**Hand-over after the customer visit: table-top robot**

The customer inspects small metal housings by hand and can't staff the second shift. They want a white six-axis table-top robot arm that picks a part up at one side, turns it before a camera and sets it down at the other. It works behind a guard with a door switch, not hand in hand with people. With similar enquiries, we plan 800 a year.

**Work**
- Payload 6 kg, its centre up to 50 mm from the tool face. Without a payload, the tool face takes 180 N downwards.
- Reach 737 mm, base axis to wrist centre, up to 150° to either side.
- Half a turn of the base at full reach and load in 1.2 s.
- A part every 6 s, two shifts, five years.

**Place**
- Under 45 kg, for two fitters.
- Base with its plug, without cable: 230 mm wide, 400 mm deep.
- IP54, 5 to 40 °C, wiped down daily. No cable along the outside of the arm.

**Safety**
- Without power it holds its pose and remembers its position. A trapped person can be freed with the mains off.
- If the control fails, base, shoulder and elbow still stop at the end of their travel. Repair after that takes one shift, with the robot on its bench.

**Fits to**
- Bench: four M10 threads on a 170 mm square; two 8 mm dowels 93 mm in front of the axis, 124 mm apart.
- Tool: ISO 9409-1-31.5-4-M5. Gripper cable: M12, A-coded, 8 poles, at base and forearm.
- Existing cabinet: 230 V, six 200 V servo drives for 1650 W of motors together, a battery-backed 24 V supply with an axis key switch, and a 42-pole size 10 B plug.

**Cost**
Works cost €6,000 without cabinet.

We have a normal machine builder's shop: sheet metal, welding, turning, grinding, milling, printing and assembly. Suppliers cover forging, extrusion, all common casting and moulding processes, stamping, gears, electronics and coatings.

**Design reasoning**

**What the load asks of each joint**

I put the shoulder axis 330 mm above the bench and 30 mm in front of the base axis. The upper arm is 345 mm long, the forearm 360 mm, and the forearm's axis lies 35 mm above the elbow's. Stretched out, that gives 30 + 345 + √(360² + 35²) = 737 mm. The tool face lies 75 mm beyond the wrist centre, so the load's centre is 125 mm beyond it.

I number the joints J1 to J6 from the base. For the arm's own weight I reckon 7.4 kg for the upper arm, 3.4 for the elbow, 3.8 for the forearm and 1.4 for the wrist. Held level, J2 carries 6 × 9.81 × 0.83 = 49 N m of load and about 58 N m of arm, 107 in all. J3 carries about 43 N m. J5 carries about 8, and so does J4 when the wrist is bent square.

**Where six motors can go**

A motor on each joint's own axis is the simplest drive. But a 600 W motor with brake and encoder is 130 mm long. Outside J2's reducer it would end more than 200 mm from the arm's middle, against 103 mm for the cover I can have otherwise. So the motors lie inside the links and drive through toothed belts. Each sits on a slotted plate that slides 1 mm in to take its belt and 1 mm out to tighten it.

The reducers are strain wave units: 50 to 100 to 1 in one short stage, with an output bearing that carries the link. With about 70 % efficiency, this is what the joints get:

- J1: 400 W, 100 to 1 with the belt, 88 N m rated, 137 peak.
- J2: 600 W, 100 to 1: 1.91 × 100 × 0.7 = 133.7, taken as 133 N m rated, 280 peak.
- J3: 400 W, 100 to 1, held to 47 N m by its reducer, 110 peak.
- J4 and J5: 100 W each, 13 and 11 N m.
- J6: 50 W, 3.7 N m, enough for 6 kg lying 62 mm beside its axis.

The motors add up to the cabinet's 1650 W.

J1's motor can't stand under its reducer, because the cables rise there. A box at the side would add to the width, where the 206 mm foot leaves little of the 230 mm allowed. So the motor stands upright at the rear, where there is more depth and the connector needs room anyway.

J6's motor would fit behind the flange, but it would have to start beyond J5's output, 25 mm out. Its 80 mm, 34 mm of reducer and flange and the load's own 50 mm then put the load 189 mm from J5: 6 × 9.81 × 0.189 = 11.1 N m, more than J5's 11 even without the wrist's weight. So it stays in the forearm and drives through a belt, a shaft on the J5 axis and two mitre gears. Their backlash reaches the flange divided by 50. The price is that J6 turns when J5 does, and the controller must correct it.

The upper arm could hang on one side of the shoulder, with its cables through a hollow reducer. In J2's gear size that unit weighs 3.4 kg instead of 2.5 and has a 146 mm flange, wider than the 134 mm cheek. I hold the arm between two cheeks instead: reducer on the near side, and on the far side a 50 × 65 bearing on a hollow stub with a 40 mm bore for the cables. The bearing floats, so the reducer alone sets the arm sideways. The elbow repeats this with the same stub and bearing.

**Links**

Motors and reducers weigh 16.6 kg, and I estimate about 15 kg of aluminium links. In iron the same shapes would weigh 40 kg and break the 45 kg limit. The cost aim rules out milling from solid: the shoulder alone needs a block of about 196 × 196 × 220 mm, or 23 kg. Die casting can't form the closed rooms with plain slides. So six links are sand-cast in A356, with cores for these rooms and 1.3° of draft, and milled at seats and joint faces. Then they are painted white, the wrist teal.

Openings in the links' sides and at the back of the elbow give access to belts and cables. Seven ABS covers close them, moulded because they need screw seats and an even wall. Their screws clamp steel sleeves, so the plastic doesn't creep, and they squeeze foam gaskets from 1.5 to 1 mm. Motor plates are laser-cut: one pattern serves J2 and J3, another J4 to J6. The J2 and J3 plates are 6 mm aluminium in thermal paste, so that the castings cool those motors.

J1 to J5 have lip seals; without one, water would reach the reducer's bearing. J5's output stands 8 mm out of its case: the seal, in a collar on the case, takes 4, 1 stays free and 3 centre the wrist. On J6 the case's screw holes begin 1.5 mm outside the output, too close for a seal between them. A seal in a 5 mm ring over the screw heads would strike the base before the tool flange does, when the folded arm swings down. So J6's seal has still to be worked out, together with the reducer's case. Flange sealant closes the fixed seats of reducers and stubs that have no O-ring.

**When the control fails**

At 300°/s the stretched arm and load, about 7.6 kg m², hold ½ × 7.6 × 5.24² = 104 J. A stop stiff enough to take that without yielding would pass the blow to castings and reducer. On J1 a steel dog meets a 16 mm pin of S355, which folds by about 25°. The drive's own inertia, about 2 kg m², can add up to ½ × 2 × 5.24² = 27 J and fold it further, so the crash is to be tested. The pin stands in a side bay outside the seal and comes out with two screws, straight or bent, while the arm stays on.

J2 runs against two polyurethane pads with 7 mm of stroke. I estimate that a full crash uses 6.4 mm, which is close, and presses with 28 kN. Up to half of that reaches the far bearing, rated 6.1 kN, so before release J2 needs a softer stop with more stroke. J3 has two polyurethane buffers on posts whose 7.9 mm necks fold. J4 to J6 have no hard stops; only the controller limits them.

**Cables, memory and brakes**

The harness runs through the joints: a 24 mm tube in J1, the two stubs, and a 14 mm tube in J4. Leads are clipped on each side of a joint and twist loosely between. J4 is the worst: 185° over about 0.42 m, or 440° a metre. Every motor has a brake and a multi-turn encoder. J2's brake is ordered for 2.2 N m, because 180 N on the tool face ask 1.98 of it; one of the motor's own 1.91 would fall short. A board in the shoulder backs the turn counts with two cells, changed one at a time. A guarded button at the rear opens the one brake chosen by the cabinet's key switch.

**Building it**

Base drive first, then the shoulder, screwed down through a hole in its saddle. The upper arm is held between the cheeks while its reducer comes in from the near side and the stub from the far side. The elbow follows in the same way, then forearm, wrist, harness and covers. The belts of J2 to J6 and the board can later be reached by taking covers off, and for J4's belt its shield too, and the leads are long enough for a motor's plugs to come out with it. J1's motor comes out from below, so for that the robot must leave its bench.

**Check**

The model that follows has no seal for J6 and too hard a stop on J2, which hold up its release.

- Payload: met by calculation, held still. J2 107 of 133 N m, J3 43 of 47, J4 8 of 13, J5 8 of 11. J3 has the least to spare, so its heat at a part every 6 s is to be tested.
- 180 N downwards: met by calculation, for moments by the drives' peaks and then by the brakes. J2 180 × 0.78 + 58 = 198 of 280 N m, J3 93 of 110, J5 14 of 23. Held longer, it is more than the ratings of J2 to J5, so after 1 s above a rating the controller stops the arm and closes the brakes. At the motors these hold 198 / 100 = 1.98 of 2.2 N m in J2, 0.93 of 1.27 in J3, 14 / 60 = 0.23 of 0.32 in J4 and 14 / 50 = 0.28 of 0.32 in J5, and the gearing's friction helps them. The ratings of the reducers are for turning; at rest their peaks count, and the load stays below these. Brakes and castings are to be tested. Sideways at full reach it would be 146 N m, more than J1's 137.
- Reach 737 mm: met. To either side: met, 170°.
- Half turn: met by calculation. With 2 kg m² more for the drive, 137 / 9.6 = 14 rad/s², which gives just under 1 s. To be timed.
- A part every 6 s for five years: to be tested, above all cables and belts. The life of the reducers' bearings has still to be calculated from each joint's mean torque and speed.
- Mass: met, 38 of 45 kg estimated. Base with plug: met, 207 × 325 of 230 × 400 mm.
- 5 to 40 °C: to be tested. IP54: not met yet, and to be tested once J6 is sealed too. For that, room has to be found in the wrist. On the other joints lip seals are fitted, and sealed bearings close the far sides of J2, J3 and J5. The drag of J5's seal is to be measured too.
- No cable along the outside of the arm: met. Daily wiping: paint and seals to be tested.
- Holding, memory and freeing a person: provided for, to be tested with the cabinet. An opened brake or a torn belt on J2 or J3 lets the arm fall, so it must be propped up first. A warning at the button isn't in the model yet.
- Stops on J1 to J3: fitted, but J2's must be changed as said above; crash and one-shift repair to be tested.
- Bench, tool, gripper and cabinet interfaces: met, with four M10 holes on a 170 mm square, dowels 93 mm in front and 124 mm apart, the ISO 9409-1-31.5-4-M5 flange, two 8-pole M12 sockets, and 41 of the plug's 42 poles in use.
- Cost: not costed. Castings, shared plates and shared stubs serve it. The reducers' housings and short motors are made to order, which is its main risk. Quotes for 800 a year have to be added up against the €6,000.

The gaps between the links can pinch, so the guard is part of the installation.

design.py (build123d, millimetres) builds the pieces and their assembly, and ends with product, the parts list, where each made piece names the folder of its shop programs. Its other words: bodies: what moves as one, the first standing still; joins: how the copies of a body hold; joints: a tree, each at 0 in the pose drawn; couples: gears, screws, belts and cables; cables: drawn only; order: each copy with the way it comes from, and how far; show: about six seconds of the product at work; stands: false if it is held, hung or bolted down; mounted: what a wall, door or bench holds; yearly: how many are made in a year; spec: the ratings, loads, sizes and flows of such a product; drives: what moves each axis; tools: tool points with their payload; unit: two parts of one bought reducer or screw. Part 1 of 4:

FILE: design.py
"""Six-axis table-top robot, 6 kg payload, 737 mm reach: six castings, moulded covers, belt-driven strain wave joints."""

import functools
import math
from typing import NamedTuple

from build123d import *


# Each link has a frame of its own: x forward, y across (drives at -y, cables at +y), z up.
# An outline is a taut line round circles (x, z, r), anticlockwise; a negative r is a hollow curve.

# ---------------------------------------------------------------- axes
J2_X, J2_Z = 30, 330
ARM_LENGTH, ELBOW_OFFSET, FOREARM_LENGTH = 345, 35, 360
POSE = {"J1": -17, "J2": 26, "J3": -46, "J4": 0, "J5": 18, "J6": 0}
RANGE = {"J1": (-170, 170), "J2": (-100, 135), "J3": (-60, 190), "J4": (-185, 185), "J5": (-120, 120), "J6": (-360, 360)}
# To be lifted, the arm is set to -25 in J2 and J3, and a round sling is choked round the forearm's root, at its first line; the centre of mass then hangs 310 mm straight below it.

# ---------------------------------------------------------------- common sizes
DRAFT = 1.3  # lets a pattern leave the sand
LEAN = math.tan(math.radians(DRAFT))
RIM = 6  # width of the castings' cover rims
GASKET, GASKET_GAP, GASKET_WIDTH = 1.5, 1, 4.5  # closed-cell EPDM, drawn free; fitted, it is squeezed by a third, at 50 kPa, and lifts no cover by more than 0.12
COVER_WALL, COVER_EDGE, COVER_SEAT = 2.5, 13, 5  # wall, rounding of the edge, screw seat above the rim
COVER_FILLET = COVER_WALL / 2  # in the inside corners of the scoops
# Each cover is filled through a ring gate round one of its sleeves. The gasket is cut back there, so the scar stands free in the gap.
GATED_SLEEVE, GATE_RING, GATE_ROOM, SLEEVE_ROOM = {"shoulder": 5, "arm": 5, "forearm": 4, "cap": 0}, 0.45, 1, 0.2
SCALLOP_R = 4.3  # the notch in which a cover's screw sits
COVER_SLEEVE, COVER_BOSS = {3: (3.2, 4.5), 4: (4.3, 6)}, 6.4  # bore and outside of the steel sleeve that takes a cover screw's clamp; the radius of the boss under it
WAY = 0.5  # milled off the bosses round a flange that passes them
LEAD_IN = 0.5
EDGE_BREAK = 0.3  # the programs chamfer the outer edges of the castings' milled faces by this; they are drawn square
STOCK = 2  # left on the castings' faces that are milled
SLIP = 0.02  # comes off the diameter of a pilot, or of a journal that slides
PRESS = {3: 0.02, 4: 0.02, 37: 0.02, 65: 0.03}  # comes off a bore that grips a bought dowel or bearing of that size
# A link is centred on its reducer's pilot and clocked by a diamond pin. The pin is pressed up to its head into the bare link, on an anvil, by a keyed punch
# that sets its lands along the bolt circle. Its head slides into the output, so no press force reaches the reducer's bearings and the pin doesn't fight the pilot.
DIAMOND_LAND, DIAMOND_RELIEF = 0.2, 30  # a land's width as a share of the head's diameter, and the lean of the flats
DOWEL_STEP, DOWEL_END_PLAY = 1, 0.5  # the head is this much wider than the shank, and is caught in the output's blind hole with this much room
GRIP = 0.04  # interference of a turned pin, and of a cover's sleeve
# An axis is at its mark when a 4 mm gauge plate enters both its slots (J1 and J4 at 0, J5 at -90), or a 4 mm pin both its holes (J2 and J3 at 0).
# For J6, at -90, the gauge spans from the wrist's slot to the pin hole of the tool flange.
ZERO_SLOT, ZERO_PIN, ZERO_DEPTH, J4_ZERO_Z = (4, 3, 4), 4, 6, 20  # a slot's width, depth and length; all lie on the far side
CAST_FILLET = 4
THREAD_PITCH = {3: 0.5, 4: 0.7, 5: 0.8, 6: 1, 8: 1.25, 10: 1.5}
CLEARANCE_HOLE = {3: 3.4, 4: 4.5, 5: 5.5, 6: 6.6, 8: 9, 10: 11}
HEAD = {3: 5.5, 4: 7, 5: 8.5, 6: 10, 8: 13, 10: 16}

# ---------------------------------------------------------------- base, bolted to the bench with four M10 screws and two dowels
FOOT, FOOT_HEIGHT, FOOT_CORNER = 206, 20, 12
FOOT_BOLTS, FOOT_SPOTFACE = 170, 26  # the four screws belong to the bench and are left off with it
FOOT_DOWEL, FOOT_DOWEL_DEPTH = 8, 12
FOOT_SIDE_HOLES, FOOT_SIDE_Z, FOOT_SIDE_SPOTFACE = (-18, 38), 12, (10, 2)  # two screws for an earth strap or a cable guard, in counterbores
DRUM_R, BASE_HEIGHT, BASE_WALL = 99, 175, 8
BOX_END, BOX_HALF, BOX_HEIGHT, BOX_EDGE, BOX_WALL, BOX_BLEND = -130, 71, 164, 7, 10, 25
DECK_R, DECK_Z, DECK = 92, 162, 10
BOTTOM_RECESS, BOTTOM_R, BOTTOM_HALF, BOTTOM_END, BOTTOM_LEDGE, BOTTOM_REBATE, BOTTOM_SCREW_INSET = 4, 98, 65, -126, 12, 3.5, 4.5
REAR_WINDOW, REAR_REBATE, REAR_PLATE, REAR_PLATE_Z = (104, 108), 4, (124, 140), 75
PLUG_Y, PLUG_Z = -28, 70
# The stop of J1: a dog on the shoulder meets the buffered head of a pin 1 degree past the range. The drive's 137 N m bends the pin with 150 MPa.
# It stands in a bay in the drum's far side, outside the J1 seal. With two screws out it comes away sideways, straight or folded, and the arm stays on.
STOP_R, STOP_TURN, STOP_FLOOR, STOP_BAY, STOP_CORNER, STOP_WALL = 83, 35, 134, 52, 6.5, 11
STOP_PIN, STOP_ROOT, STOP_BLANK, STOP_DEPTH, STOP_PLAY, STOP_SCREWS_Z = 16, 18, 25, 40, 0.1, (-10, -30)  # the square is milled on the round blank
STOP_TOP, STOP_HEAD, STOP_SLEEVE = 175.5, 10.3, (10, 16, 10)  # the head stretches its sleeve by 3 %
STOP_LAND, STOP_SIGHT, DRAIN = 6, (8, 36), 5  # the bay's cover lies in a recess; a slit in it shows whether the pin is straight, and it and a hole let water out
DOG_FOOT, DOG_TOOTH, DOG_CORNER, DOG_SCREW_Y, DOG_COUNTERBORE = (16, 40, 10), (10, 9), 4, 13, (10, 5.5)  # the foot is let into the shoulder

# ---------------------------------------------------------------- shoulder
DISC_Z, DISC_TOP, DOME_TOP, DOME_TOP_R, DOME_HALF = 176.5, 185, 222, 66, 76
CHEEK = [(67, 193, 7), (244, 222, -170), (J2_X, J2_Z, 67), (-24, 236, 40), (-46, 204, 18)]
CHEEK_IN, CHEEK_FLOOR, CHEEK_SEAM = 44, 60, 80
SADDLE_TOP, SADDLE_TILT, SADDLE_BLEND = 258.5, 4, 8
SADDLE_FALL, SADDLE_CORNERS = math.tan(math.radians(SADDLE_TILT)), ((35, 4), (-35, 14))  # x and radius of the two ends of its top
SADDLE = [(111, 150, 20), *((x, SADDLE_TOP - x * SADDLE_FALL - r * math.hypot(1, SADDLE_FALL), r) for x, r in SADDLE_CORNERS), (-54, 232, 12), (-110, 150, 20)]
# The buffers of J2 meet the column 1 degree past each end of the range, and have 7 mm of stroke before the castings meet. 280 N m presses them with 2.3 MPa.
# A crash at full speed and reach is 90 J with the rotor: it squeezes a pad by 6.4 mm, to 18 MPa and 28 kN, and leaves its screws' heads 4 mm below the column.
PAD, PAD_FLOOR, PAD_BULGE, PAD_SCREW_Y, PAD_WALL = (24, 64, 16), 3, 4, 18, 13  # one is sunk under the hub, the other lies on a ledge behind the saddle
PAD_CONTACTS = [(RANGE["J2"][1] + 1, 38.2, 82, -98.5), (RANGE["J2"][0] - 1, -50, 122, 90)]  # angle of J2; x and z on the column, and the turn of the pad's face
PAD_LEDGE, PAD_RIB = (-15, 26, 35), (10, 44)  # the ledge's ends about the rear pad's seat, and its half width; thickness and height of its ribs
SHOULDER_ROOM = [(57, 200, 8), (-5, 246, 8), (-35.5, 246.5, 7.5), (-47.5, 234.5, 7.5), (-47.5, 199.5, 7.5)]
SHOULDER_ROOM_HALF, SHOULDER_WINDOW_Y = 53, 49
TUNNEL_PLAY, TUNNEL_CORNER = 1.5, 9.5  # the J2 motor's way is milled right through, so its fit doesn't hang on the core
# The arm stands on a web of 10.5 mm that lies on the whole face of the J1 output. The screws' seat is the floor of a shallow cast dish, so it has no corner.
# A tilt of 280 N m, to and fro, cycles it through 30 MPa either way, half of the casting's fatigue strength.
SHOULDER_FLOOR_Z, SHOULDER_DISH = 187, (35, 48)  # the dish's radii at its floor and its rim
HATCH, HATCH_WALL = 66, 7  # opening in the saddle for the J1 screws, and the length of its plug's seat
J1_GROOVE = (107, 127, 5.5, 1.5)  # inside, outside, depth and corners of the groove into which the seal's land reaches
SHOULDER_CABLE_WINDOW = [(50, 204, 10), (50, 224, 10), (32, 224, 10), (32, 204, 10)]
SHOULDER_COVER_HEIGHT = 22
SHOULDER_COVER_SCREWS = [(67, 193), (73.5, 262), (92.5, J2_Z), (38, 392), (-26.5, 356.5), (-49, 277), (-59.5, 204)]  # the last two, at the back
SHOULDER_SCOOP, SHOULDER_SCOOP_DEPTH = [(100, 303, 28), (190, 235, 139), (330, 300, 30)], 7
SHOULDER_SCOOP_TILTS = (3.2, 3)  # of its floor, outside and inside

# ---------------------------------------------------------------- upper arm
HUB_RECESS = (101, 21)  # round the J2 reducer
HUB_R, HUB_HALF, ARM_WALL, ARM_PARTING, ARM_WEB = 63, 42, 6, -3, 8
COLUMN = [(10, -53, 51, 41), (46, -51, 44, 41), (82, -50, 38, 41.5), (118, -50, 34, 44.5), (154, -50, 34, 54), (190, -50, 35, 64), (226, -49, 36, 68), (262, -49, 37, 68)]  # z, back, front, half width
COLUMN_ROOM = [(10, -46, 44, 33), (48, -45, 33, 34), (86, -41, 25, 35.5), (124, -38, 25, 39), (163, -42, 26, 50), (201, -43, 26, 57), (239, -43, 26, 57)]  # the walls are 12 thick where the J2 buffers strike
COLUMN_EDGE, COLUMN_TOP = 11, 244
OVAL = [(-6, 208, 47), (191, 268, -150), (0, ARM_LENGTH, 55)]
OVAL_IN, OVAL_FLOOR, OVAL_SEAM = 55.5, 64, 78
FRONT_SCOOP_R, FRONT_SCOOP_X, FRONT_SCOOP_Z = 42, 31, 182
FOLD_ANGLES, FOLD_R, FOLD_WALL = (-66, 197), 57.5, 5  # the top of the scoop, and a notch in the column's top at the back, clear the corners of the turning forearm to these angles of J3
ARM_CABLE_WINDOW = [(8, 194, 13), (8, 216, 13), (-20, 216, 13), (-20, 194, 13)]
ARM_COVER_HEIGHT = 20
ARM_COVER_SCREWS = [(-7, 166), (36.5, 206), (36, 276), (51, 343), (4, 396), (-48, 268)]
ARM_SCOOP, ARM_SCOOP_DEPTH = [(60, 255, 38), (95, 262, 30), (95, 305, 30), (57, 297, 29)], 5

# ---------------------------------------------------------------- elbow
ELBOW_BACK, ELBOW_FRONT, ELBOW_TOP, ELBOW_HALF, ELBOW_EDGE, ELBOW_WALL, ELBOW_PARTING = -58, 69.5, 79, 45, 12, 6, 4
ELBOW = [(ELBOW_BACK, -48), (31, -46), (ELBOW_FRONT, -9)]  # x, underside
ELBOW_DRUM_R, ELBOW_DRUM_HALF, ELBOW_BLEND = 54, 53.5, 7
ELBOW_FRONT_WALL, ELBOW_WEB, ELBOW_WEB_R, ELBOW_WEB_HOLE = 11.5, 6, 38, 30
CAP = [(0, -48, 79, 45, 12), (9, -46, 72, 44, 13), (18, -42, 63, 42, 15), (25, -35, 52, 37, 17), (29, -26, 42, 30, 18)]  # height, underside, top, half width, corner
CAP_ROOM = [(0, -45.5, 76, 42.5, 9.5), (8.5, -43.5, 69, 41.5, 10.5), (17, -40, 60.5, 39.5, 12.5), (23, -34, 51.5, 35.5, 14.5), (26.5, -26, 42.5, 29.5, 15.5)]
CAP_SCREWS = [(y, z) for y in (-35, 35) for z in (-39.5, 70)]
CAP_BOSS, CAP_RIB = (5.5, 15), 58  # radius and length of their bosses; the lower two run on as ribs into the drum, which feeds them as they freeze
# The two buffers of J3 meet the cheeks 1 to 2 degrees past each end of the range, on a lever of 66 mm, and 5 degrees before the castings meet. 110 N m bends their necks with 200 MPa.
# A crash at full speed, 29 J, squeezes the caps by 2 mm and folds both necks through 4 mm, at 2.6 to 3.8 kN each. The lugs get no more than that: 150 MPa in their 4.5 mm walls.
# The posts slide in, with a retaining compound of medium strength. A folded one is drawn out by its head and renewed.
BUFFER_AT, BUFFER_D, BUFFER_HEIGHT, BUFFER_FLOOR, BUFFER_Y = (59.5, 33.5), 22, 13, 2, 57
BUFFER_PLAY = 2  # between a buffer and the cast track in which it runs round its cheek
POST_Y, POST_D, POST_DEPTH = 50, 11, 15.5  # the lug's face, and the root that stands on the floor of its hole
POST_NECK, POST_HEAD, POST_REACH = (7.9, 10, 1.5), 15, 8.5  # the neck's diameter, length and corners; the head reaches into the buffer
POST_LUG, POST_BOSS = [(6, 42), (25, 41, 6)], (10, 30)  # the lug's front corner (radius, z) and its blend into the drum; radius and end of the boss inside
NOSE, NOSE_TURN, NOSE_Y = [(-3, -4, 3), (-3, 12, 3), (-30, -10, 3)], 45, 71  # the cheek's face that a buffer strikes when the arm folds, about the point of contact
# A cast rib and a fixed shield part the cables' loop from the J4 drive. The J4 tube ends inside the shield, behind its bell mouth.
SHIELD_X, SHIELD, SHIELD_THICKNESS, SHIELD_EDGE, SHIELD_BELL = 21, (-26, 33, -23.5, 23.5, 4), 10, 2, 5  # its seat, and its outline about the J4 axis
SHIELD_RECESS, SHIELD_SCREW_AT, SHIELD_COUNTERBORE = (18.5, 3), (26, 16), (8.5, 4)
SHIELD_RIB, SHIELD_ARCH = (-24, 7), 21  # the rib's lower edge and thickness, and the radius of its opening round the belt

# ---------------------------------------------------------------- forearm
ROOT_X, COVER_X = 71, 153
FOREARM = [(ROOT_X, 43.5, 43.5), (112, 43.5, 44.5), (COVER_X, 44, 48), (195, 44, 56), (236, 44, 57.5), (277, 44, 57.5), (319, 42.5, 57), (FOREARM_LENGTH, 40, 56.5)]  # x, half height, half width
FOREARM_EDGE, FOREARM_SEAM, FOREARM_COVER_WALL, FOREARM_COVER_SEAT = 13, 44, 2.2, 3.5
FOREARM_WEB, FOREARM_WEB_HOLE = 6.5, 28
FOREARM_ROOM = [(98, 38, 38), (138, 38, 39), (160, 38, 31), (283, 38, 31), (290, 29, 31)]
FOREARM_FLOOR, FOREARM_POCKET, FOREARM_WINDOW = 40, (172, 290, 32), (176, 288, 21.5)  # from x, to x, half height
CLIP_WINDOW_X = 162  # the near window starts here, so that a driver reaches the cable clip
FORK_X, FORK_HALF, FORK_CORNER, FORK_BLEND = 296, 39, 12, (16, 28)  # the radius in which the crotch rounds over, and the height at which this starts
FORK_BOSS_R, FORK_BOSS_Y, FORK_HOLE, FORK_COUNTERBORE = 28, 31, 50, (6.5, 2)
FOREARM_COVER_SCREWS = [(x, side * z) for x, z in ((163, 28), (231, 36), (296, 35.5), (FOREARM_LENGTH, 33)) for side in (-1, 1)]
FOREARM_GASKET = [(COVER_X + 3.5, -36, 2.5), (200, 157, 200), (277, -3, 40), (FOREARM_LENGTH, 0, 39.4), (277, 3, 40), (200, -157, 200), (COVER_X + 3.5, 36, 2.5)]
FOREARM_LINES, FOREARM_LINE = (112, COVER_X - 3), (1.5, 42.7)  # grooves across the top; their width and their floor
FOREARM_DIMPLE = (315, -5, 18, 7, 0.8)  # x, z, length, width, depth
SOCKET_X, SOCKET_SEAT, SOCKET_SPOTFACE = 250, 42.5, 23

# ---------------------------------------------------------------- wrist
WRIST_R, WRIST_NEAR, WRIST_FAR, WRIST_EDGE = 33.5, -26, 30, 11
WRIST_BAND_R, WRIST_BAND = 36, (-16, -12)  # the band beside the J5 reducer, and where it runs out
WRIST_PANEL, WRIST_PANEL_DEPTH = (-18, 12, -8, 16, 6), 1.5  # a shallow panel in each side of the drum: its ends along x and y, and its corners
BARREL_R, BARREL_X, BARREL_END = 37.5, 43, 53
NECK = [(4, 25), (24, 31.5), (BARREL_X - 2, 35.5)]  # x, radius
GEAR_ROOM, WRIST_WEB, WRIST_SEAT, BARREL_SEAT, NOSE_HOLE, NOSE_DEPTH = 33, 4, 7.5, 12.5, 26, 44
# ISO 9409-1-31.5-4-M5
TOOL_SPIGOT, TOOL_RECESS, TOOL_RECESS_DEPTH, TOOL_CIRCLE, TOOL_THREAD, TOOL_PIN = 40, 20, 4, 31.5, 5, 5
TOOL_DISC, TOOL_DISC_HEIGHT, TOOL_HEIGHT, TOOL_PILOT, TOOL_PILOT_HEIGHT = 54, 3, 11, 20, 2  # over 6 mm of the spigot stand clear of the screw heads


# ---------------------------------------------------------------- drives
class Reducer(NamedTuple):
    """A closed strain wave unit. It seats on z = 0 and its output looks along +z."""
    name: str
    teeth: float  # pitch diameter of the flexspline
    ratio: int
    case: list  # steps (diameter, from z, to z)
    flange: tuple  # from z, to z, bolt circle, holes, thread
    output: tuple  # diameter, face z, thickness, bolt circle, holes, thread
    shaft: tuple  # diameter, end z, bore
    end: tuple  # input end that takes a bolted pulley: diameter, length, bolt circle, holes; none if it is keyed
    grams: tuple  # case, output, input
    pilot: tuple = ()  # diameter and height of a pilot that stands on the output's face

    @property
    def dowel(self):
        """Shank diameter and length of the pin that clocks the link on the output."""
        return (4, 10) if self.output[5] > 3 else (3, 6)


J1_REDUCER = Reducer("strain wave reducer, size 32 with a 29 mm hollow shaft, 80 to 1, 118 N m, output bearing for a tilting moment of 580 N m", 81.3, 80,
                     [(110, -27.5, 0), (146, 0, 8), (125, 8, 19.5)], (0, 8, 135, 12, 5), (110, 14.5, 11, 57, 12, 4), (35, -33.5, 29), (42, 5.6, 35.5, 6), (1950, 1000, 420), (48, 3))
J2_REDUCER = Reducer("strain wave reducer, cup unit 32 with input shaft, 100 to 1, 137 N m", 81.3, 100, [(44, -16, -10), (114, -10, 0), (98, 0, 38)], (-10, 0, 106, 12, 4), (84, 42, 18, 44, 8, 8), (14, -38, 0), (), (1210, 785, 455))
J3_REDUCER = Reducer("strain wave reducer, flat unit 25 with input shaft, 100 to 1, 47 N m", 63.5, 100, [(36, -15, -11), (93, -11, 0), (76, 0, 17)], (-11, 0, 85, 8, 4), (66, 21, 12, 40, 8, 5), (14, -30, 0), (), (560, 335, 270))
J4_REDUCER = Reducer("strain wave reducer, size 17 with a 19 mm hollow shaft, 50 to 1, 16 N m", 43.2, 50, [(64, -28.5, 0), (79, 0, 7), (64, 7, 16)], (0, 7, 71, 8, 3), (54, 20, 12, 40, 12, 3), (24, -35.5, 19), (32, 6.6, 25.5, 6), (660, 210, 140))
J5_REDUCER = Reducer("strain wave reducer, flat unit 17 with an input bearing in its output and a collar for a seal, 50 to 1, 11 N m", 43.2, 50, [(72, 0, 12)], (0, 12, 63, 8, 3), (50, 20, 6, 25, 8, 3), (20, 2, 6), (20, 6, 13, 4), (247, 135, 95))
J6_REDUCER = Reducer("strain wave reducer, flat unit 14 with input shaft, 50 to 1, 3.7 N m", 35.6, 50, [(24, -31, -12), (50, -12, 0), (72, 0, 10)], (0, 10, 63, 8, 3), (54, 11, 8, 47, 8, 3), (8, -45, 0), (), (325, 145, 85))
J6_COUNTERBORE, J5_TAIL, J1_LAND_CHAMFER = 3.2, (10, 3), 1  # the tail is the journal of the J5 input's inner bearing
J1_O_RING, O_RING_GROOVE = (114, 2), (2.7, 1.5)  # under the J1 reducer's flange; width and depth


class Motor(NamedTuple):
    """An AC servo motor. Its flange lies on z = 0, its shaft looks along +z and its plugs along +y."""
    name: str
    square: float
    pilot: float
    circle: float
    thread: int
    flange: float
    shaft: tuple  # diameter, length
    lengths: tuple  # stator, brake, encoder
    grams: tuple  # stator, rotor, brake, encoder


MOTOR_600 = Motor("AC servo motor 600 W 200 V 4.5 A, 1.91 N m, with 24 V brake of 2.2 N m and 17-bit multi-turn encoder", 60, 50, 70, 4, 6, (14, 35), (81, 27, 22), (1300, 450, 450, 100))
MOTOR_400 = Motor("AC servo motor 400 W 200 V 2.8 A, 1.27 N m, with 24 V brake of 1.27 N m and 17-bit multi-turn encoder", 60, 50, 70, 4, 6, (14, 30), (58, 27, 22), (900, 330, 420, 100))
MOTOR_100 = Motor("AC servo motor 100 W 200 V 1.1 A, 0.32 N m, with 24 V brake of 0.32 N m and 17-bit multi-turn encoder", 40, 30, 46, 3, 5, (8, 13), (44, 22, 20), (300, 100, 170, 50))
MOTOR_50 = Motor("AC servo motor 50 W 200 V 0.7 A, 0.16 N m, with 24 V brake and 17-bit multi-turn encoder", 40, 30, 46, 3, 5, (8, 13), (38, 22, 20), (220, 70, 170, 50))
MOTOR_PILOT_HEIGHT, UNIT_PLAY = 2.5, 0.05
MOTOR_SHOULDER, SHIM = 4.5, (11, 1)  # the small motors' pulleys are pushed home on a shoulder, the J6 pulley and both mitre gears on a shim
KEY, KEY_HEIGHT, KEYWAY_HEIGHT, FLAT = 5, 2, 2.3, 0.5  # DIN 6885 key on 14 mm shafts; flat on 8 mm shafts


class Belt(NamedTuple):
    """An HTD belt stage; the counts are teeth."""
    pitch: int
    width: int
    teeth: int
    driven: int
    driver: int

    def radius(self, teeth):
        return teeth * self.pitch / math.tau

    @property
    def span(self):
        """Distance between the two axes."""
        big, small, span = self.radius(self.driven), self.radius(self.driver), self.teeth * self.pitch / 3
        for _ in range(8):
            slant = math.asin((big - small) / span)
            span = (self.teeth * self.pitch - big * (math.pi + 2 * slant) - small * (math.pi - 2 * slant)) / (2 * math.cos(slant))
        return span


J1_BELT, J2_BELT, J3_BELT = Belt(5, 9, 61, 30, 24), Belt(5, 15, 72, 24, 24), Belt(5, 9, 80, 24, 24)
J4_BELT, J5_BELT, J6_BELT = Belt(3, 6, 65, 36, 30), Belt(3, 6, 124, 30, 30), Belt(3, 6, 94, 30, 30)
# HTD 5M and 3M: land inside and back outside the pitch line; a groove's root radius, depth and tip radius; the lean of its flanks
HTD, HTD_FLANK = {5: (0.57, 1.17, 1.56, 2.16, 0.48), 3: (0.38, 0.8, 0.91, 1.28, 0.3)}, 7
PULLEY_PLAY, PULLEY_FLANGE, PULLEY_RIM, PULLEY_COLLAR = 0.8, 0.8, 2, 4
PULLEY_BORE = {5: 14, 3: 8}
SMALL_BELT_LEVEL = MOTOR_SHOULDER + PULLEY_FLANGE + (J6_BELT.width + PULLEY_PLAY) / 2  # from a small motor's flange
J1_BELT_Z, J2_BELT_Y, J3_BELT_Y, J4_BELT_X, WRIST_BELT_Y = 122.5, -88, -87.5, 30, FOREARM_FLOOR + SMALL_BELT_LEVEL
J1_MOTOR_Z, J2_MOTOR_X, J3_MOTOR_X, J4_MOTOR_X = 112, -25, -6, J4_BELT_X - SMALL_BELT_LEVEL
J1_PULLEY_FACE, J4_PULLEY_FACE, J5_PULLEY_FACE, J5_PULLEY_NECK, J5_PULLEY_SHOULDER, J5_PULLEY_COUNTERBORE = 11.5, 7.5, 7.5, 8, 23, 4.5

# Motor plates: outline, slots and thickness; x points to the reducer.
# Those of J2 and J3 are of aluminium and lie in thermal paste, so that the castings are these motors' heat sinks
J1_PLATE = ([(25, -45, 6), (25, 45, 6), (-25, 45, 6), (-25, -45, 6)], [(x, y) for x in (-19, 19) for y in (-43, 43)], 4)
ARM_PLATE = ([(-24.75, -24.75, 5.25), (24.75, -24.75, 5.25), (41, -14, 6), (41, 14, 6), (24.75, 24.75, 5.25), (2, 35.3, 5.2), (-2, 35.3, 5.2), (-24.75, 24.75, 5.25)], [(39, -14), (39, 14), (0, 35.3)], 6)
SMALL_PLATE = ([(16, -26.5, 5), (16, 26.5, 5), (-16, 26.5, 5), (-16, -26.5, 5)], [(x, y) for x in (-11, 11) for y in (-26.3, 26.3)], 3)
SLOT_TRAVEL, PLATE_PLAY = 2, 0.5  # a plate slides 1 in to take its belt and 1 out to tighten it; the room milled round plate and motor
LEDGE, SHELF, LEDGE_PAD, SHELF_PAD = 9, 10, 4.5, 6  # thickness of what carries the J4 and J1 plates, and the radius of its spot-faced pads
SHEET, J2_WINDOW_DEPTH, J3_WINDOW_DEPTH = 1.5, 12, 15

# Bearings (bore, outside, width) and what carries them
SUPPORT_BEARING, WRIST_BEARING, SHAFT_BEARING = (50, 65, 7), (25, 37, 7), (8, 16, 5)
PULLEY_BEARING = (20, 32, 7)  # carries the J5 pulley; its outer ring slides through the fork into the reducer's case, and is that case's pilot
SUPPORT_SEAT, SUPPORT_HOLE, FLOAT = 8, 60, 0.5  # a second bearing floats on its stub, so the reducer alone sets the link along its axis
SUPPORT_LEDGE = 3  # in the upper arm's hub the outer ring is pressed home on a ledge this thick all round
STUB_FLANGE, STUB_FLANGE_HEIGHT, STUB_PILOT, STUB_PILOT_LENGTH, STUB_SHOULDER, STUB_BEARING_Z, STUB_BORE, STUB_CIRCLE = 90, 5, 68, 8.5, 54, -11.5, 40, 80
WRIST_STUB_Y, WRIST_STUB_FLANGE, WRIST_STUB_FLANGE_HEIGHT, WRIST_STUB_PILOT, WRIST_STUB_END, WRIST_STUB_BORE, WRIST_STUB_CIRCLE = 39, 50, 4.5, 28, 21, 14, 39
MITRE_TEETH, MITRE_MODULE, MITRE_FACE, MITRE_HUB, MITRE_BACK, MITRE_SET = 20, 1, 4, 16, 20, 16.5  # their room is packed with the reducers' grease, and closed by sealed bearings
CROSS_SHAFT_ENDS, CROSS_SHAFT_COLLAR, CROSS_SHAFT_FLATS = (8, 53), 10, [(8, 19.5), (45, 53)]
SHAFT_BEARINGS_Y = (WRIST_STUB_END, WRIST_STUB_Y + WRIST_STUB_FLANGE_HEIGHT - SHAFT_BEARING[2])
# Lip seals (shaft, bore, width) and cable tubes (outside, bore, length, flange, its thickness)
J1_SEAL, J2_SEAL, J3_SEAL, J4_SEAL, J5_SEAL = (125, 140, 4), (98, 110, 6), (76, 88, 6), (64, 76, 5), (50, 58, 4)
J5_COLLAR, J5_RECESS = 62, (64, 4)  # the collar on the J5 reducer's case that holds its seal, and the room for it in the wrist: diameter and depth
J1_TUBE, J4_TUBE, SHOULDER_HOLE = (27, 24, 70, J1_REDUCER.pilot[0], 3), (17, 14, 74, 33, 3), 42
# Battery board, on the far side of the shoulder
BOARD_AT, BOARD, BOARD_THICKNESS, STANDOFF, STANDOFF_THREAD = (-16, 232), (68, 72), 1.6, 15, 8.5
BOARD_CORNER, BOARD_CELLS, HOLDER_PEGS = 3, [(-11, -16.5), (-11, 8)], 16.95  # the cell holders' places, and the distance of their two pegs
BOARD_HOLE, BOARD_HOLES = 3.2, [(-26, 31), (30, 31), (30, -31)]
ENCODER_SOCKETS, TRUNK_SOCKET = [(20.5, 20.5 - 8.5 * k) for k in range(6)], (-10, 26)
CLIP_D, SMALL_CLIP_D, CLIP_BAND, CLIP_WIDTH, CLIP_LEG = 16, 12, 1.4, 12, 8
LEAD_CLIP_AT, COUPLING, COUPLING_REACH = (-4, 278), (20, 30, 12), 17  # the boss of the encoder leads' clip; the J3 motor's plug and socket, and how far they lie from their screw
# Heavy duty connector of size 10 B: width, length, and the heights of flange, housing and hood
PLUG, PLUG_FLANGE_LENGTH, PLUG_HEIGHTS, PLUG_CUTOUT, PLUG_HOLES, PLUG_INSERT, GLAND = (43, 73), 93, (4, 27, 72), (35, 65), (32, 83), 8, (27, 18)
# M12 sockets with an M16 x 1.5 panel thread
SOCKET_THREAD, SOCKET_FLANGE, SOCKET_TAIL, SOCKET_MATE, SOCKET_CAP = 16, (20, 4), 10, 12, (17, 4)
SOCKET_HEADER, USER_PLUG = (7, 4), (10, 6)  # the user cable plugs in behind each socket; its plugs pass the J4 tube
BUTTON_THREAD, BUTTON_GUARD, BUTTON_CAP, BUTTON_TAIL = 12, (15, 20, 9), (9, 2.5), 18  # the cap lies 6.5 mm down inside its guard
TERMINAL = (8.5, 0.8, 18)  # ring, its thickness, length


# ================================================================ outlines and features
UP = (Align.CENTER, Align.CENTER, Align.MIN)
DOWN = (Align.CENTER, Align.CENTER, Align.MAX)
TO_PLUS_Y, TO_MINUS_Y, TO_PLUS_X, TO_MINUS_X, OVER = Rot(-90, 0, 0), Rot(90, 0, 0), Rot(0, 90, 0), Rot(0, -90, 0), Rot(180, 0, 0)


def side_plane(y):
    """A sketch plane across a link, on which x and z are drawn."""
    return Plane((0, y, 0), x_dir=(1, 0, 0), z_dir=(0, -1, 0))


def end_plane(x):
    """A sketch plane square to a link, on which z and -y are drawn."""
    return Plane((x, 0, 0), x_dir=(0, 0, 1), z_dir=(1, 0, 0))


def arcs(circles, inset=0.0, least=2.0):
    """Start, middle and end of an outline's arc on each of its circles; a corner keeps the least radius."""
    normals = [math.atan2(b[1] - a[1], b[0] - a[0]) - math.acos((a[2] - b[2]) / math.dist(a[:2], b[:2])) for a, b in zip(circles, [*circles[1:], circles[0]])]
    found = []
    for (x, y, r), start, end in zip(circles, [normals[-1], *normals], normals):
        sweep = (end - start) % math.tau if r >= 0 else -((start - end) % math.tau)
        radius = r - inset
        if r >= 0 and inset > 0 and radius < least:
            shift, radius = (least - radius) / math.cos(sweep / 2), least
            x, y = x - shift * math.cos(start + sweep / 2), y - shift * math.sin(start + sweep / 2)
        found.append([(x + radius * math.cos(start + f * sweep), y + radius * math.sin(start + f * sweep)) for f in (0, 0.5, 1)])
    return found


def outline(circles, plane=Plane.XY, inset=0.0, least=2.0):
    corners = [[plane.from_local_coords(p) for p in arc] for arc in arcs(circles, inset, least)]
    edges = []
    for arc, following in zip(corners, [*corners[1:], corners[0]]):
        if (arc[0] - arc[2]).length > 1e-6:
            edges.append(Edge.make_three_point_arc(*arc))
        edges.append(Edge.make_line(arc[2], following[0]))
    return Face(Wire(edges))


def oblong(x0, x1, y0, y1, r):
    return [(x1 - r, y0 + r, r), (x1 - r, y1 - r, r), (x0 + r, y1 - r, r), (x0 + r, y0 + r, r)]


def section(low, high, half, r, parting=0.0):
    """A link's section: widest at the parting, drafted to both sides, with round corners."""
    top, bottom = half - r - LEAN * (high - r - parting), half - r - LEAN * (parting - low - r)
    return [(parting, -half, 0), (high - r, -top, r), (high - r, top, r), (parting, half, 0), (low + r, bottom, r), (low + r, -bottom, r)]


def flowing(rows, parts=3):
    """More rows between the given ones, on curves that never overshoot them."""
    rates = [[(v - u) / (b[0] - a[0]) for u, v in zip(a, b)] for a, b in zip(rows, rows[1:])]
    slopes = [rates[0], *([2 * p * q / (p + q) if p * q > 0 else 0 for p, q in zip(a, b)] for a, b in zip(rates, rates[1:])), rates[-1]]
    found = [rows[0]]
    for a, b, start, end in zip(rows, rows[1:], slopes, slopes[1:]):
        step = b[0] - a[0]
        found += [[u + t * t * (3 - 2 * t) * (v - u) + t * (1 - t) * step * ((1 - t) * p - t * q) for u, v, p, q in zip(a, b, start, end)] for t in (k / parts for k in range(1, parts + 1))]
    return found


def lofted(faces, ruled=False):
    return Solid.make_loft([face.outer_wire() for face in faces], ruled)


def prism(circles, y0, y1, inset=0.0):
    """An outline in x and z, from y0 to y1."""
    return Solid.extrude(outline(circles, side_plane(y0), inset), (0, y1 - y0, 0))


def rod(x, z, r, y0, y1):
    return Solid.make_cylinder(r, abs(y1 - y0), Plane((x, max(y0, y1), z), x_dir=(1, 0, 0), z_dir=(0, -1, 0)))


def rounded(shape, axis, *ends):
    """A room with the edges of its ends rounded: 0 is the first end along the axis, -1 the last."""
    return shape.fillet(CAST_FILLET, [edge for end in ends for edge in shape.faces().sort_by(axis)[end].edges()])


def tight(d):
    return d - PRESS[d]


def half_section(points):
    """The face to revolve about Z, from points (radius, z)."""
    return Face(Wire.make_polygon([(r, 0, z) for r, z in points]))


def turned(points):
    return Solid.revolve(half_section(points), 360, Axis.Z)


def stepped(steps, bore=0.0):
    """Points (radius, z) round steps (diameter, from z, to z)."""
    return [(bore / 2, steps[0][1]), *((d / 2, z) for d, z0, z1 in steps for z in (z0, z1)), (bore / 2, steps[-1][2])]


def ring_of(frame, circle, count, start=None):
    start = 180 / count if start is None else start
    return [frame * Rot(0, 0, start + 360 * k / count) * Pos(circle / 2, 0, 0) for k in range(count)]


def on_side(y, points):
    return [Pos(x, y, z) * (TO_PLUS_Y if y > 0 else TO_MINUS_Y) for x, z in points]


def drill(places, d, depth, above=0.0):
    with Locations(*(place * Pos(0, 0, above) for place in places)):
        Cylinder(d / 2, depth + above, align=DOWN, mode=Mode.SUBTRACT)


def tap(places, size, depth):
    """Blind threads; the tap drill goes two pitches deeper."""
    r, core, pitch = size / 2, (size - THREAD_PITCH[size]) / 2, THREAD_PITCH[size]
    hole = turned([(0, 0), (r, 0), (r, -depth), (core, -depth), (core, -depth - 2 * pitch), (0, -depth - 2 * pitch - 0.36 * core)])
    add([hole.moved(place) for place in places], mode=Mode.SUBTRACT)


def bore(place, steps):
    """A stepped bore (diameter, depth from the mouth), each step with its lead-in."""
    points, top = [(0, 0)], 0
    for d, depth in steps:
        points += [(d / 2 + LEAD_IN, -top), (d / 2, -top - LEAD_IN), (d / 2, -depth)]
        top = depth
    add(turned([*points, (0, -top)]).moved(place), mode=Mode.SUBTRACT)


class Screws(NamedTuple):
    """Screws of one joint face. places: under each head, z away from the work; grip: from there to the thread; wall: tapped right through."""
    places: list
    size: int
    length: float
    grip: float
    standard: str = "ISO4762"
    wall: float = 0.0

    @property
    def mouths(self):
        return [place * Pos(0, 0, -self.grip) for place in self.places]

    @property
    def depth(self):
        return max(self.length - self.grip, self.wall + 0.2) + 2 * THREAD_PITCH[self.size]


def tap_for(*groups):
    for screws in groups:
        tap(screws.mouths, screws.size, screws.depth)


def drill_for(screws):
    drill(screws.places, CLEARANCE_HOLE[screws.size], screws.grip)


def sleeve_hole_for(screws):
    drill(screws.places, COVER_SLEEVE[screws.size][1] - GRIP, screws.grip)


def zero_slot(place):
    """In the edge of a face; x of the place points out over that edge."""
    width, depth, length = ZERO_SLOT
    with BuildSketch(Plane(place), mode=Mode.PRIVATE) as sketch:
        RectangleRounded(2 * depth, width, 1.5)
    extrude(sketch.sketch, -length, mode=Mode.SUBTRACT)


def countersink_for(screws):
    r, head = CLEARANCE_HOLE[screws.size] / 2, 1.12 * screws.size + 0.1
    hole = turned([(0, 0), (head, 0), (r, r - head), (r, -screws.grip), (0, -screws.grip)])
    add([hole.moved(place) for place in screws.places], mode=Mode.SUBTRACT)


# ================================================================ where things sit, each in its link's frame
J2_AXIS, J3_AXIS, J4_AXIS, J5_AXIS = Pos(J2_X, 0, J2_Z), Pos(0, 0, ARM_LENGTH), Pos(0, 0, ELBOW_OFFSET), Pos(FOREARM_LENGTH, 0, 0)
# A reducer's seat on its own axis; this is also the place of its output in the link that it drives.
J1_SEAT, J2_SEAT, J3_SEAT = Pos(0, 0, DECK_Z), Pos(0, -CHEEK_FLOOR, 0) * TO_PLUS_Y, Pos(0, -OVAL_FLOOR, 0) * TO_PLUS_Y
J4_SEAT, J5_SEAT, J6_SEAT = Pos(ELBOW_FRONT, 0, 0) * TO_PLUS_X, Pos(0, -FORK_HALF, 0) * TO_PLUS_Y, Pos(BARREL_END, 0, 0) * TO_PLUS_X
J1_FACE, J2_FACE, J3_FACE = DECK_Z + J1_REDUCER.output[1], J2_REDUCER.output[1] - CHEEK_FLOOR, J3_REDUCER.output[1] - OVAL_FLOOR
J4_FACE, J5_FACE, J6_FACE = ELBOW_FRONT + J4_REDUCER.output[1], J5_REDUCER.output[1] - FORK_HALF, BARREL_END + J6_REDUCER.output[1]
J2_STUB_Y = CHEEK_IN + STUB_PILOT_LENGTH
J2_STUB, J3_STUB, WRIST_STUB = J2_AXIS * Pos(0, J2_STUB_Y, 0) * TO_PLUS_Y, J3_AXIS * Pos(0, OVAL_FLOOR, 0) * TO_PLUS_Y, J5_AXIS * TO_PLUS_Y
TOOL_SEAT = Pos(J6_FACE, 0, 0) * TO_PLUS_X

J2_MOTOR_Z = J2_Z - math.sqrt(J2_BELT.span**2 - (J2_X - J2_MOTOR_X) ** 2)
J3_MOTOR_Z = ARM_LENGTH - math.sqrt(J3_BELT.span**2 - J3_MOTOR_X**2)
J1_MOTOR = Pos(-J1_BELT.span, 0, J1_MOTOR_Z)
J2_MOTOR = Pos(J2_MOTOR_X, -CHEEK_FLOOR, J2_MOTOR_Z) * TO_MINUS_Y * Rot(0, 0, 90)
J3_MOTOR = Pos(J3_MOTOR_X, -OVAL_FLOOR, J3_MOTOR_Z) * TO_MINUS_Y * Rot(0, 0, 90)
J4_MOTOR = Pos(J4_MOTOR_X, 0, ELBOW_OFFSET - J4_BELT.span) * TO_PLUS_X
J5_MOTOR = Pos(FOREARM_LENGTH - J5_BELT.span, -FOREARM_FLOOR, 0) * TO_MINUS_Y
J6_MOTOR = Pos(FOREARM_LENGTH - J6_BELT.span, FOREARM_FLOOR, 0) * TO_PLUS_Y
J2_BAY = J2_MOTOR * OVER  # the arm's plate, turned over
J2_PLATE_SEAT = J2_BAY * Pos(0, 0, -ARM_PLATE[2])

REAR_WALL = Pos(BOX_END, 0, REAR_PLATE_Z) * Plane((0, 0, 0), x_dir=(0, -1, 0), z_dir=(-1, 0, 0)).location
PLUG_SEAT = Pos(-PLUG_Y, PLUG_Z - REAR_PLATE_Z, SHEET)
BUTTON_SEAT, USER_SEAT, EARTH_SEAT = (Pos(-40, y, SHEET) for y in (24, -4, -32))
BOARD_SEAT = Pos(BOARD_AT[0], CHEEK_FLOOR + STANDOFF, BOARD_AT[1]) * TO_PLUS_Y
BOARD_POSTS = [(x, -z) for x, z in BOARD_HOLES]
BASE_CLIP = Pos(5, -78, 64) * OVER * Rot(0, 0, -90)
SHOULDER_CLIP = Pos(58, CHEEK_FLOOR, 256) * TO_PLUS_Y * Rot(0, 0, 180)
LEAD_CLIP = Pos(LEAD_CLIP_AT[0], CHEEK_SEAM, LEAD_CLIP_AT[1]) * TO_PLUS_Y
ARM_CLIP = Pos(24, OVAL_FLOOR, 256) * TO_PLUS_Y * Rot(0, 0, 180)
COUPLING_SEAT = Pos(-9, OVAL_FLOOR, 244) * TO_PLUS_Y * Rot(0, 0, 180)
ELBOW_CLIP = Plane((-35, 31, 33), x_dir=(0, -1, 0), z_dir=(-1, 0, 0)).location
FOREARM_CLIP = Plane((168, FOREARM_ROOM[-1][2], -8), x_dir=(0, 0, 1), z_dir=(0, -1, 0)).location
STOP_SEAT = Rot(0, 0, STOP_TURN) * Pos(STOP_R, 0, STOP_FLOOR)
STOP_FACE = Plane((STOP_ROOT / 2, 0, 0), x_dir=(0, 1, 0), z_dir=(1, 0, 0)).location  # the root's outer face, about the pin's seat
STOP_COVER_SEAT = STOP_SEAT * STOP_FACE
DOG_SEAT = Rot(0, 0, STOP_TURN + 180) * Pos(STOP_R, 0, DISC_Z) * OVER
HATCH_SEAT = Pos(0, 0, SADDLE_TOP) * Rot(0, SADDLE_TILT, 0)
PAD_SEATS = [J2_AXIS * Rot(0, angle, 0) * Pos(x, 0, z) * Rot(0, turn, 0) * Pos(0, 0, -PAD[2]) for angle, x, z, turn in PAD_CONTACTS]
POST_SEATS, BUFFER_SEATS = ([on_side(side * y, [BUFFER_AT])[0] for side in (-1, 1)] for y in (POST_Y, BUFFER_Y))
SHIELD_SEAT = J4_AXIS * Pos(SHIELD_X, 0, 0) * TO_MINUS_X
J4_BORE_DEPTH = ELBOW_FRONT - BUFFER_AT[0] + POST_BOSS[0] + 1  # past the posts' bosses
BUFFER_START, BUFFER_ZERO, BUFFER_END = ((J3_AXIS * Rot(0, -angle, 0) * Pos(BUFFER_AT[0], 0, BUFFER_AT[1])).position for angle in (RANGE["J3"][0] - 1, 0, RANGE["J3"][1]))
NOSE_FACE = Pos(BUFFER_START) * Rot(0, -NOSE_TURN, 0) * Pos(-BUFFER_D / 2, 0, 0)
FOLDED = [J3_AXIS * Rot(0, -angle, 0) * J4_AXIS * TO_PLUS_X for angle in FOLD_ANGLES]
TRACK_R, TRACK_Y = BUFFER_D / 2 + BUFFER_PLAY, BUFFER_Y + BUFFER_HEIGHT + BUFFER_PLAY
STOP_BOSS = (BUFFER_END.X, BUFFER_END.Z, TRACK_R + RIM)
STOP_NOTCH = [(BUFFER_END.X - 14, BUFFER_END.Z, TRACK_R + 2), (BUFFER_END.X, BUFFER_END.Z, TRACK_R)]  # the track's end opens to the back, with draft
BASE_MARK, SHOULDER_MARK = Rot(0, 0, 90) * Pos(DRUM_R - 1, 0, BASE_HEIGHT), Rot(0, 0, 90) * Pos(DRUM_R - 1, 0, DISC_Z) * OVER
ELBOW_MARK, ROOT_MARK, WRIST_MARK = (Plane(at, x_dir=(0, 1, 0), z_dir=(way, 0, 0)).location for at, way in (
    ((ELBOW_FRONT, FOREARM[0][2], ELBOW_OFFSET + J4_ZERO_Z), 1), ((ROOT_X, FOREARM[0][2], J4_ZERO_Z), -1), ((BARREL_END, BARREL_R, 0), 1)))
FORK_MARK = Pos(FOREARM_LENGTH, FORK_HALF - 0.5, FOREARM[-1][1]) * Rot(0, 0, -90)
ZERO_HOLE = Pos(STUB_CIRCLE / 2, 0, 0)  # through a stub's flange and its cheek, into the hub or drum
HUB_MARK, DRUM_MARK = (Pos(0, y, 0) * TO_PLUS_Y * ZERO_HOLE for y in (HUB_HALF, ELBOW_DRUM_HALF))


def flange_screws(seat, reducer, length, z, way=Rot(), **more):
    _, _, circle, count, size = reducer.flange
    return Screws(ring_of(seat * Pos(0, 0, z) * way, circle, count), size, length, abs(z), **more)


def output_screws(seat, reducer, length, grip):
    _, face, _, circle, count, size = reducer.output
    return Screws(ring_of(seat * Pos(0, 0, face + grip), circle, count), size, length, grip)


def dowel_hole(seat, reducer):
    """On the output's face and looking away from the link, between two of its screws."""
    return seat * Pos(reducer.output[3] / 2, 0, reducer.output[1]) * OVER


def plate_screws(seat, plate, size, length, over, wall):
    """Through the slots of a motor plate that lies on the seat; over: from the plate's face on the seat."""
    return Screws([seat * Pos(x, y, 0) * (OVER if over else Pos(0, 0, plate[2])) for x, y in plate[1]], size, length, plate[2], wall=wall)


def motor_screws(seat, motor, plate):
    return Screws(ring_of(seat * Pos(0, 0, -motor.flange) * OVER, motor.circle, 4), motor.thread, motor.flange + plate[2], motor.flange)


def pulley_screws(reducer, length, grip):
    return Screws(ring_of(Pos(0, 0, -grip) * OVER, *reducer.end[2:]), 3, length, grip)


def cover_screws(y, seat, points, size, length, *more):
    return Screws(on_side(y + math.copysign(seat, y), points), size, length, seat, *more)


OVAL_WALL, FOREARM_WALL = OVAL_FLOOR - OVAL_IN, FOREARM_FLOOR - FOREARM_ROOM[-1][2]
J1_CASE_SCREWS, J1_OUTPUT_SCREWS = flange_screws(J1_SEAT, J1_REDUCER, 16, J1_REDUCER.flange[1], wall=DECK), output_screws(J1_SEAT, J1_REDUCER, 18, SHOULDER_FLOOR_Z - J1_FACE)
J2_CASE_SCREWS, J2_OUTPUT_SCREWS = flange_screws(J2_AXIS * J2_SEAT, J2_REDUCER, 20, -10, OVER), output_screws(J2_SEAT, J2_REDUCER, 20, ARM_WEB)
J3_CASE_SCREWS, J3_OUTPUT_SCREWS = flange_screws(J3_AXIS * J3_SEAT, J3_REDUCER, 18, -11, OVER, wall=OVAL_WALL), output_screws(J3_SEAT, J3_REDUCER, 14, ELBOW_WEB)
J4_CASE_SCREWS, J4_OUTPUT_SCREWS = flange_screws(J4_AXIS * J4_SEAT, J4_REDUCER, 12, 7), output_screws(J4_SEAT, J4_REDUCER, 12, FOREARM_WEB)
J5_CASE_SCREWS, J5_OUTPUT_SCREWS = flange_screws(J5_AXIS * J5_SEAT, J5_REDUCER, 10, FORK_HALF - FOREARM_SEAM + FORK_COUNTERBORE[1], OVER, standard="ISO7380"), output_screws(J5_SEAT, J5_REDUCER, 8, WRIST_WEB)
J6_CASE_SCREWS, J6_OUTPUT_SCREWS = flange_screws(J6_SEAT, J6_REDUCER, 12, J6_REDUCER.flange[1] - J6_COUNTERBORE), output_screws(J6_SEAT, J6_REDUCER, 8, TOOL_DISC_HEIGHT)._replace(standard="ISO7380")

DOWEL_HOLES = [dowel_hole(seat, reducer) for seat, reducer in zip((J1_SEAT, J2_SEAT, J3_SEAT, J4_SEAT, J5_SEAT, J6_SEAT), (J1_REDUCER, J2_REDUCER, J3_REDUCER, J4_REDUCER, J5_REDUCER, J6_REDUCER))]
J1_PLATE_SCREWS, J2_PLATE_SCREWS = plate_screws(J1_MOTOR, J1_PLATE, 4, 10, True, SHELF), plate_screws(J2_PLATE_SEAT, ARM_PLATE, 4, 12, True, CHEEK_FLOOR - SHOULDER_ROOM_HALF)
J3_PLATE_SCREWS, J4_PLATE_SCREWS = plate_screws(J3_MOTOR, ARM_PLATE, 4, 12, False, OVAL_WALL), plate_screws(J4_MOTOR, SMALL_PLATE, 3, 8, True, LEDGE)
J5_PLATE_SCREWS, J6_PLATE_SCREWS = (plate_screws(motor, SMALL_PLATE, 3, 8, False, FOREARM_WALL) for motor in (J5_MOTOR, J6_MOTOR))
J1_PULLEY_SCREWS, J4_PULLEY_SCREWS = pulley_screws(J1_REDUCER, 16, J1_PULLEY_FACE), pulley_screws(J4_REDUCER, 12, J4_PULLEY_FACE)
J5_PULLEY_SCREWS = pulley_screws(J5_REDUCER, 16, J5_PULLEY_NECK + J5_PULLEY_FACE - J5_PULLEY_COUNTERBORE)
STUB_SCREWS = Screws(ring_of(Pos(0, 0, STUB_FLANGE_HEIGHT), STUB_CIRCLE, 4), 4, 12, STUB_FLANGE_HEIGHT, wall=STUB_PILOT_LENGTH)
WRIST_STUB_SCREWS = Screws(ring_of(Pos(0, 0, WRIST_STUB_Y + WRIST_STUB_FLANGE_HEIGHT), WRIST_STUB_CIRCLE, 4), 3, 10, WRIST_STUB_FLANGE_HEIGHT, "ISO10642", WRIST_STUB_Y - FORK_BOSS_Y + STOCK)
SHOULDER_SCREWS = [cover_screws(side * CHEEK_SEAM, COVER_SEAT, SHOULDER_COVER_SCREWS, 4, 12) for side in (-1, 1)]
ARM_SCREWS = [cover_screws(side * OVAL_SEAM, COVER_SEAT, ARM_COVER_SCREWS, 3, 10) for side in (-1, 1)]
FOREARM_SCREWS = [cover_screws(side * FOREARM_SEAM, FOREARM_COVER_SEAT, FOREARM_COVER_SCREWS, 3, 8, "ISO7380", FOREARM_SEAM - FORK_HALF + STOCK) for side in (-1, 1)]
ELBOW_SCREWS = Screws([Pos(ELBOW_BACK - COVER_SEAT, y, z) * TO_MINUS_X for y, z in CAP_SCREWS], 4, 12, COVER_SEAT, "ISO7380")
BOTTOM_SCREWS = Screws([*ring_of(Pos(0, 0, BOTTOM_RECESS - SHEET) * OVER, 2 * (BOTTOM_R - BOTTOM_SCREW_INSET), 4), *(Pos(BOTTOM_END + 12, side * (BOTTOM_HALF - BOTTOM_SCREW_INSET), BOTTOM_RECESS - SHEET) * OVER for side in (-1, 1))], 4, 8, SHEET, "ISO7380")
REAR_SCREWS = Screws([Pos(x * (REAR_PLATE[0] / 2 - 5), y * (REAR_PLATE[1] / 2 - 8), SHEET) for x, y in ((-1, -1), (0, -1), (1, -1), (1, 1), (0, 1), (-1, 1))], 4, 6, SHEET, "ISO7380")
PLUG_SCREWS = Screws([PLUG_SEAT * Pos(x * PLUG_HOLES[0] / 2, y * PLUG_HOLES[1] / 2, PLUG_HEIGHTS[0]) for x in (-1, 1) for y in (-1, 1)], 4, 12, PLUG_HEIGHTS[0] + SHEET)
EARTH_SCREW = Screws([EARTH_SEAT], 4, 8, SHEET + TERMINAL[1])
BOARD_SCREWS = Screws([BOARD_SEAT * Pos(x, y, BOARD_THICKNESS) for x, y in BOARD_POSTS], 3, 6, BOARD_THICKNESS)
STANDOFF_STUDS = Screws([BOARD_SEAT * Pos(x, y, -STANDOFF) for x, y in BOARD_POSTS], 3, 6, 0)
CLIP_SCREW = Screws([Pos(0, 0, 2 * CLIP_BAND)], 5, 8, 2 * CLIP_BAND, wall=SHELF)
FOREARM_CLIP_THREAD = Screws([FOREARM_CLIP * Pos(0, 0, FOREARM_ROOM[-1][2] - FOREARM_SEAM) * OVER], CLIP_SCREW.size, 0, 0, wall=FOREARM_SEAM - FOREARM_ROOM[-1][2])
BUFFER_SCREW = Screws([Pos(0, 0, POST_REACH + BUFFER_FLOOR)], 4, 6, BUFFER_FLOOR, "ISO7380")
SHIELD_SCREWS = Screws([Pos(SHIELD_SCREW_AT[0], side * SHIELD_SCREW_AT[1], SHIELD_THICKNESS - SHIELD_COUNTERBORE[1]) for side in (-1, 1)], 4, 12, SHIELD_THICKNESS - SHIELD_COUNTERBORE[1], "ISO7380", STOCK + SHIELD_RIB[1])
STOP_SCREWS = Screws([Pos(0, z, SHEET) for z in STOP_SCREWS_Z], 6, 30, SHEET + STOP_ROOT, "ISO7380", STOP_WALL)
DOG_SCREWS = Screws([Pos(0, side * DOG_SCREW_Y, -DOG_COUNTERBORE[1]) for side in (-1, 1)], 5, 12, DOG_FOOT[2] - DOG_COUNTERBORE[1])
PAD_SCREWS = Screws([Pos(0, side * PAD_SCREW_Y, PAD_FLOOR) for side in (-1, 1)], 4, 12, PAD_FLOOR, "ISO7380", PAD_WALL)
ZERO_PLUG = Screws([ZERO_HOLE * Pos(0, 0, STUB_FLANGE_HEIGHT)], 5, STUB_FLANGE_HEIGHT, 0, "ISO4026")
PULLEY_SET_SCREWS = {5: Screws([Pos(PULLEY_BORE[5] / 2 + KEY_HEIGHT + 6, 0, 0) * TO_PLUS_X], 4, 6, 0, "ISO4026"), 3: Screws([Pos(PULLEY_BORE[3] / 2 - FLAT + 8, 0, 0) * TO_PLUS_X], 3, 8, 0, "ISO4026")}
MITRE_SET_SCREW = Screws([Pos(SHAFT_BEARING[0] / 2 - FLAT + 4, 0, MITRE_SET) * TO_PLUS_X], 3, 4, 0, "ISO4026")
TOOL_THREADS, TOOL_PIN_HOLE = ring_of(Pos(0, 0, TOOL_HEIGHT), TOOL_CIRCLE, 4), Pos(-TOOL_CIRCLE / 2, 0, TOOL_HEIGHT)
FOOT_HOLES = [Pos(x * FOOT_BOLTS / 2, y * FOOT_BOLTS / 2, FOOT_HEIGHT) for x in (-1, 1) for y in (-1, 1)]
FOOT_DOWELS = [Pos(FOOT_BOLTS / 2 + 8, side * 62, 0) * OVER for side in (-1, 1)]
FOOT_SCREWS = Screws(on_side(FOOT_SIDE_SPOTFACE[1] - FOOT / 2, [(x, FOOT_SIDE_Z) for x in FOOT_SIDE_HOLES]), 5, 6, 0, "ISO7380")


def moved(frame, screws):
    return screws._replace(places=[frame * place for place in screws.places])


# ================================================================ castings: each is a skin less its room, then machined; stock: left on the faces that are milled
@functools.cache
def base_skin(stock=0.0):
    with BuildPart() as box:
        corners = oblong(BOX_END - 1 - LEAN * BOX_HEIGHT, 0, -BOX_HALF, BOX_HALF, BOX_EDGE + 5)[2:]
        r, y = DRUM_R + 1.9, BOX_HALF + BOX_BLEND  # just inside the drum's foot
        x = -math.sqrt((r + BOX_BLEND + 0.1) ** 2 - y**2)
        shape = [*corners, (x, -y, -BOX_BLEND), (0, 0, r), (x, y, -BOX_BLEND)]  # its sides run into the drum in hollow curves
        extrude(outline(shape, Plane.XY.offset(-stock), -LEAN * stock), BOX_HEIGHT + stock, taper=DRAFT)
        fillet(box.faces().sort_by(Axis.Z)[-1].edges(), BOX_EDGE)
    with BuildPart() as skin:
        foot = oblong(-FOOT / 2, FOOT / 2, -FOOT / 2, FOOT / 2, FOOT_CORNER)
        loft([outline(foot, Plane.XY.offset(z), LEAN * (z - FOOT_HEIGHT)) for z in (-stock, FOOT_HEIGHT)], ruled=True)
        fillet(skin.faces().sort_by(Axis.Z)[-1].edges(), 1.5)
        revolve(half_section([(0, 5), (DRUM_R - 1 + 0.8 * LEAN * (BASE_HEIGHT - 5), 5), (DRUM_R - 1 - 0.8 * LEAN * stock, BASE_HEIGHT + stock), (0, BASE_HEIGHT + stock)]), Axis.Z)
        add(box.part)
    return skin.part


def bottom_outline(inset):
    with BuildSketch() as shape:
        Circle(BOTTOM_R - inset)
        add(outline(oblong(BOTTOM_END + min(inset, 6), -40, inset - BOTTOM_HALF, BOTTOM_HALF - inset, 10)))
    return shape.sketch.face()


def bottom_rebate(inset=0.0):
    return offset(bottom_outline(BOTTOM_LEDGE), BOTTOM_REBATE - inset, mode=Mode.PRIVATE).face()
